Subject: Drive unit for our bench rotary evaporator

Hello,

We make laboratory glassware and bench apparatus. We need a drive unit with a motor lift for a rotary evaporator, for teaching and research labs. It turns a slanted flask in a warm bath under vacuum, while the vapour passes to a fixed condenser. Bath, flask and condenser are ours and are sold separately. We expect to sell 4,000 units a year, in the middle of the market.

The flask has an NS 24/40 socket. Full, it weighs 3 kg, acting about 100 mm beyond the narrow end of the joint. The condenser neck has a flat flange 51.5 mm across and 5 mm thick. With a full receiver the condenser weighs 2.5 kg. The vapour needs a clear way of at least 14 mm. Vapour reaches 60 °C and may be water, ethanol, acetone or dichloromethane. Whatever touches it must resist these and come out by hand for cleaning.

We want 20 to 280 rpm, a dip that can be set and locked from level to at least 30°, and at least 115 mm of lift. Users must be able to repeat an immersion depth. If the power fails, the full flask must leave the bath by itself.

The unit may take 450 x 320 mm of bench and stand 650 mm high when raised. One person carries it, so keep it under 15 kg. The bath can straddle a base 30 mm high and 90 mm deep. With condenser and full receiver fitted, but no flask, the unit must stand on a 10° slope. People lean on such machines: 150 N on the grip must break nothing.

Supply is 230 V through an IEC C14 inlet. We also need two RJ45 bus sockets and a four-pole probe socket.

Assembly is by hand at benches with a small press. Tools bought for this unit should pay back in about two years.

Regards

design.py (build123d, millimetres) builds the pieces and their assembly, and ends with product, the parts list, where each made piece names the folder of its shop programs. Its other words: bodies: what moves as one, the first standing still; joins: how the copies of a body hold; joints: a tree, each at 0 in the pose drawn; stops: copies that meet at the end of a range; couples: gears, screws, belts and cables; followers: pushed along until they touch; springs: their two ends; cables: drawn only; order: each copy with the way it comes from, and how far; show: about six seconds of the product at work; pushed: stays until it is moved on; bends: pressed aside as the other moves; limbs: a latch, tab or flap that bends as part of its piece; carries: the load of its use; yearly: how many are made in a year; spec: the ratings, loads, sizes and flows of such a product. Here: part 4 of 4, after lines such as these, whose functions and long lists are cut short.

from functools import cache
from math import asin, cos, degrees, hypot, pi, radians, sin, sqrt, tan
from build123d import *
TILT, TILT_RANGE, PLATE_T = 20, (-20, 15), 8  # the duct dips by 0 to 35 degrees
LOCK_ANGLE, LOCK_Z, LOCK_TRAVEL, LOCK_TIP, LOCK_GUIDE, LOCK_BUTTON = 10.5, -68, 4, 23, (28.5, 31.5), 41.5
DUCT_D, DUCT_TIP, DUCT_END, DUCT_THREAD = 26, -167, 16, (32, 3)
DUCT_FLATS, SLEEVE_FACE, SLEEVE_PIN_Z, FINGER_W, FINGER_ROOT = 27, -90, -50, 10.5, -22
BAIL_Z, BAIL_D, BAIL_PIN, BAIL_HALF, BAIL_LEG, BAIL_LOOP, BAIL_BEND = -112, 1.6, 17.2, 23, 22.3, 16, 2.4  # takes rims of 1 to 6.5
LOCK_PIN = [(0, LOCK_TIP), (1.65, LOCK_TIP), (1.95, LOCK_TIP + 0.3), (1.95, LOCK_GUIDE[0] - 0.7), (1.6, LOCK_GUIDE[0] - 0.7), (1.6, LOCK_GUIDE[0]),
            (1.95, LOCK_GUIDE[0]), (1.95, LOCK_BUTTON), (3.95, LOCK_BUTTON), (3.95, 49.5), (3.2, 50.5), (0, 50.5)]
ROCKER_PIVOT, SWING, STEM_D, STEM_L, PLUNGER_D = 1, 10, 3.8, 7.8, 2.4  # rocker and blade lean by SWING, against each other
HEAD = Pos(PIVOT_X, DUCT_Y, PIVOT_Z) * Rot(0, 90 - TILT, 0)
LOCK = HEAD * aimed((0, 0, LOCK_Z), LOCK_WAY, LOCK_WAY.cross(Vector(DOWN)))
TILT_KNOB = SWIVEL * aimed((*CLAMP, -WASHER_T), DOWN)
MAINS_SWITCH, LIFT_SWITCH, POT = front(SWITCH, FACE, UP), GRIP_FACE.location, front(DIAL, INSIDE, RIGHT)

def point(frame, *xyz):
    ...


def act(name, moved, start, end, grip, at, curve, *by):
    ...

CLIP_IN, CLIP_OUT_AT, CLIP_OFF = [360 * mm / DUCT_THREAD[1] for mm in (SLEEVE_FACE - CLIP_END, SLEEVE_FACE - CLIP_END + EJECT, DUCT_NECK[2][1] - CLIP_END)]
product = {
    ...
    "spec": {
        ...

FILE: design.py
        "acts": [
            act("insert vapour duct", "duct", DUCT_END - SLEEVE_FACE, 0, "Vapour duct-1", point(HEAD, 0, 0, -140), [[106, 0], [24, 1], [22, 17], [21, 7], [16, 24], [13, 15], [2, 15], [0.5, 2], [0, 25]],
                ["Duct sleeve-1", "Vapour duct-1"], ["Vacuum seal-1", "Vapour duct-1"]),
            act("tighten flange nut", "flange nut", 2160, 0, "Flange nut-1", point(HEAD, 0, 35, 14), [[2160, 30], [400, 40], [120, 150], [0, 1500]], ["Flange nut-1", "Flange-1"], "Garter spring-1",
                "the condenser's neck on the seal"),
            dict(act="ground joint", mate="NS 24/40 socket", at=point(HEAD, 0, 0, DUCT_TIP), hold="Vapour duct-1", by=["grease"], curve=[[0, 0], [39, 1], [40, 20]], source="worked"),
            act("hold lock pin", "lock", 0, LOCK_TRAVEL, "Lock pin-1", point(LOCK, 0, 0, LOCK_PIN[-1][1]), [[0, 2], [LOCK_TRAVEL, 4.6]], "Lock spring-1"),
            act("click bail", "bail", 45, 0, "Bail-1", point(HEAD, BAIL_LOOP, 0, BAIL_Z - BAIL_LEG), [[45, 0], [19, 0], [9, 3.5], [7, 1], [5, -3], [1, 0], [0, 3]], ["Bail-1", "Clip nut-1"]),
            act("clip flask", "clip", 0, 300, "Clip nut-1", point(HEAD, 20, 0, -104), [[0, 1], [240, 1], [300, 100]], ["Clip nut-1", "Vapour duct-1"], "the flask's rim behind the bail"),
            act("push flask off", "clip", 0, -360, "Clip nut-1", point(HEAD, 20, 0, -104), [[0, 1], [-120, 1], [-150, 300], [-180, 20], [-360, 20]], ["Clip nut-1", "Vapour duct-1"],
                "a flask that sticks on the cone"),
            act("eject duct", "clip", 0, CLIP_OUT_AT, "Clip nut-1", point(HEAD, 20, 0, -104), [[0, 1], [CLIP_IN, 1], [CLIP_IN + 90, 650], [CLIP_IN + 140, 110], [CLIP_OUT_AT, 110]],
                ["Clip nut-1", "Duct sleeve-1"], ["Duct sleeve-1", "Vapour duct-1"]),
            act("free clamp knob", "tilt clamp", 0, 180, "Clamp knob-2", point(TILT_KNOB, 15, 0, 10), [[0, 1500], [20, 20], [180, 10]], ["Clamp knob-2", "Knob washer-2"]),
            act("tilt head", "tilt", 0, TILT_RANGE[0], "Flange nut-1", point(HEAD, -35, 0, 10), [[0, 15], [TILT_RANGE[0], 16]], ["Trunnion-1", "Housing-1"]),
            act("key press", "mains", 0, 2 * SWING, "Mains rocker-1", point(MAINS_SWITCH, 6, 0, 4.3), [[0, 2.9], [8, 2.1], [12, -0.5], [19.5, -1.2], [20, 2]],
                "Rocker spring-1", ["Rocker plunger-1", "Contact blade-1"]),
            act("set speed", "speed", -150, 150, "Speed knob-1", point(POT, 17, 0, 14), [[-150, 10], [150, 10]], "grease"),
        ],
    },
}
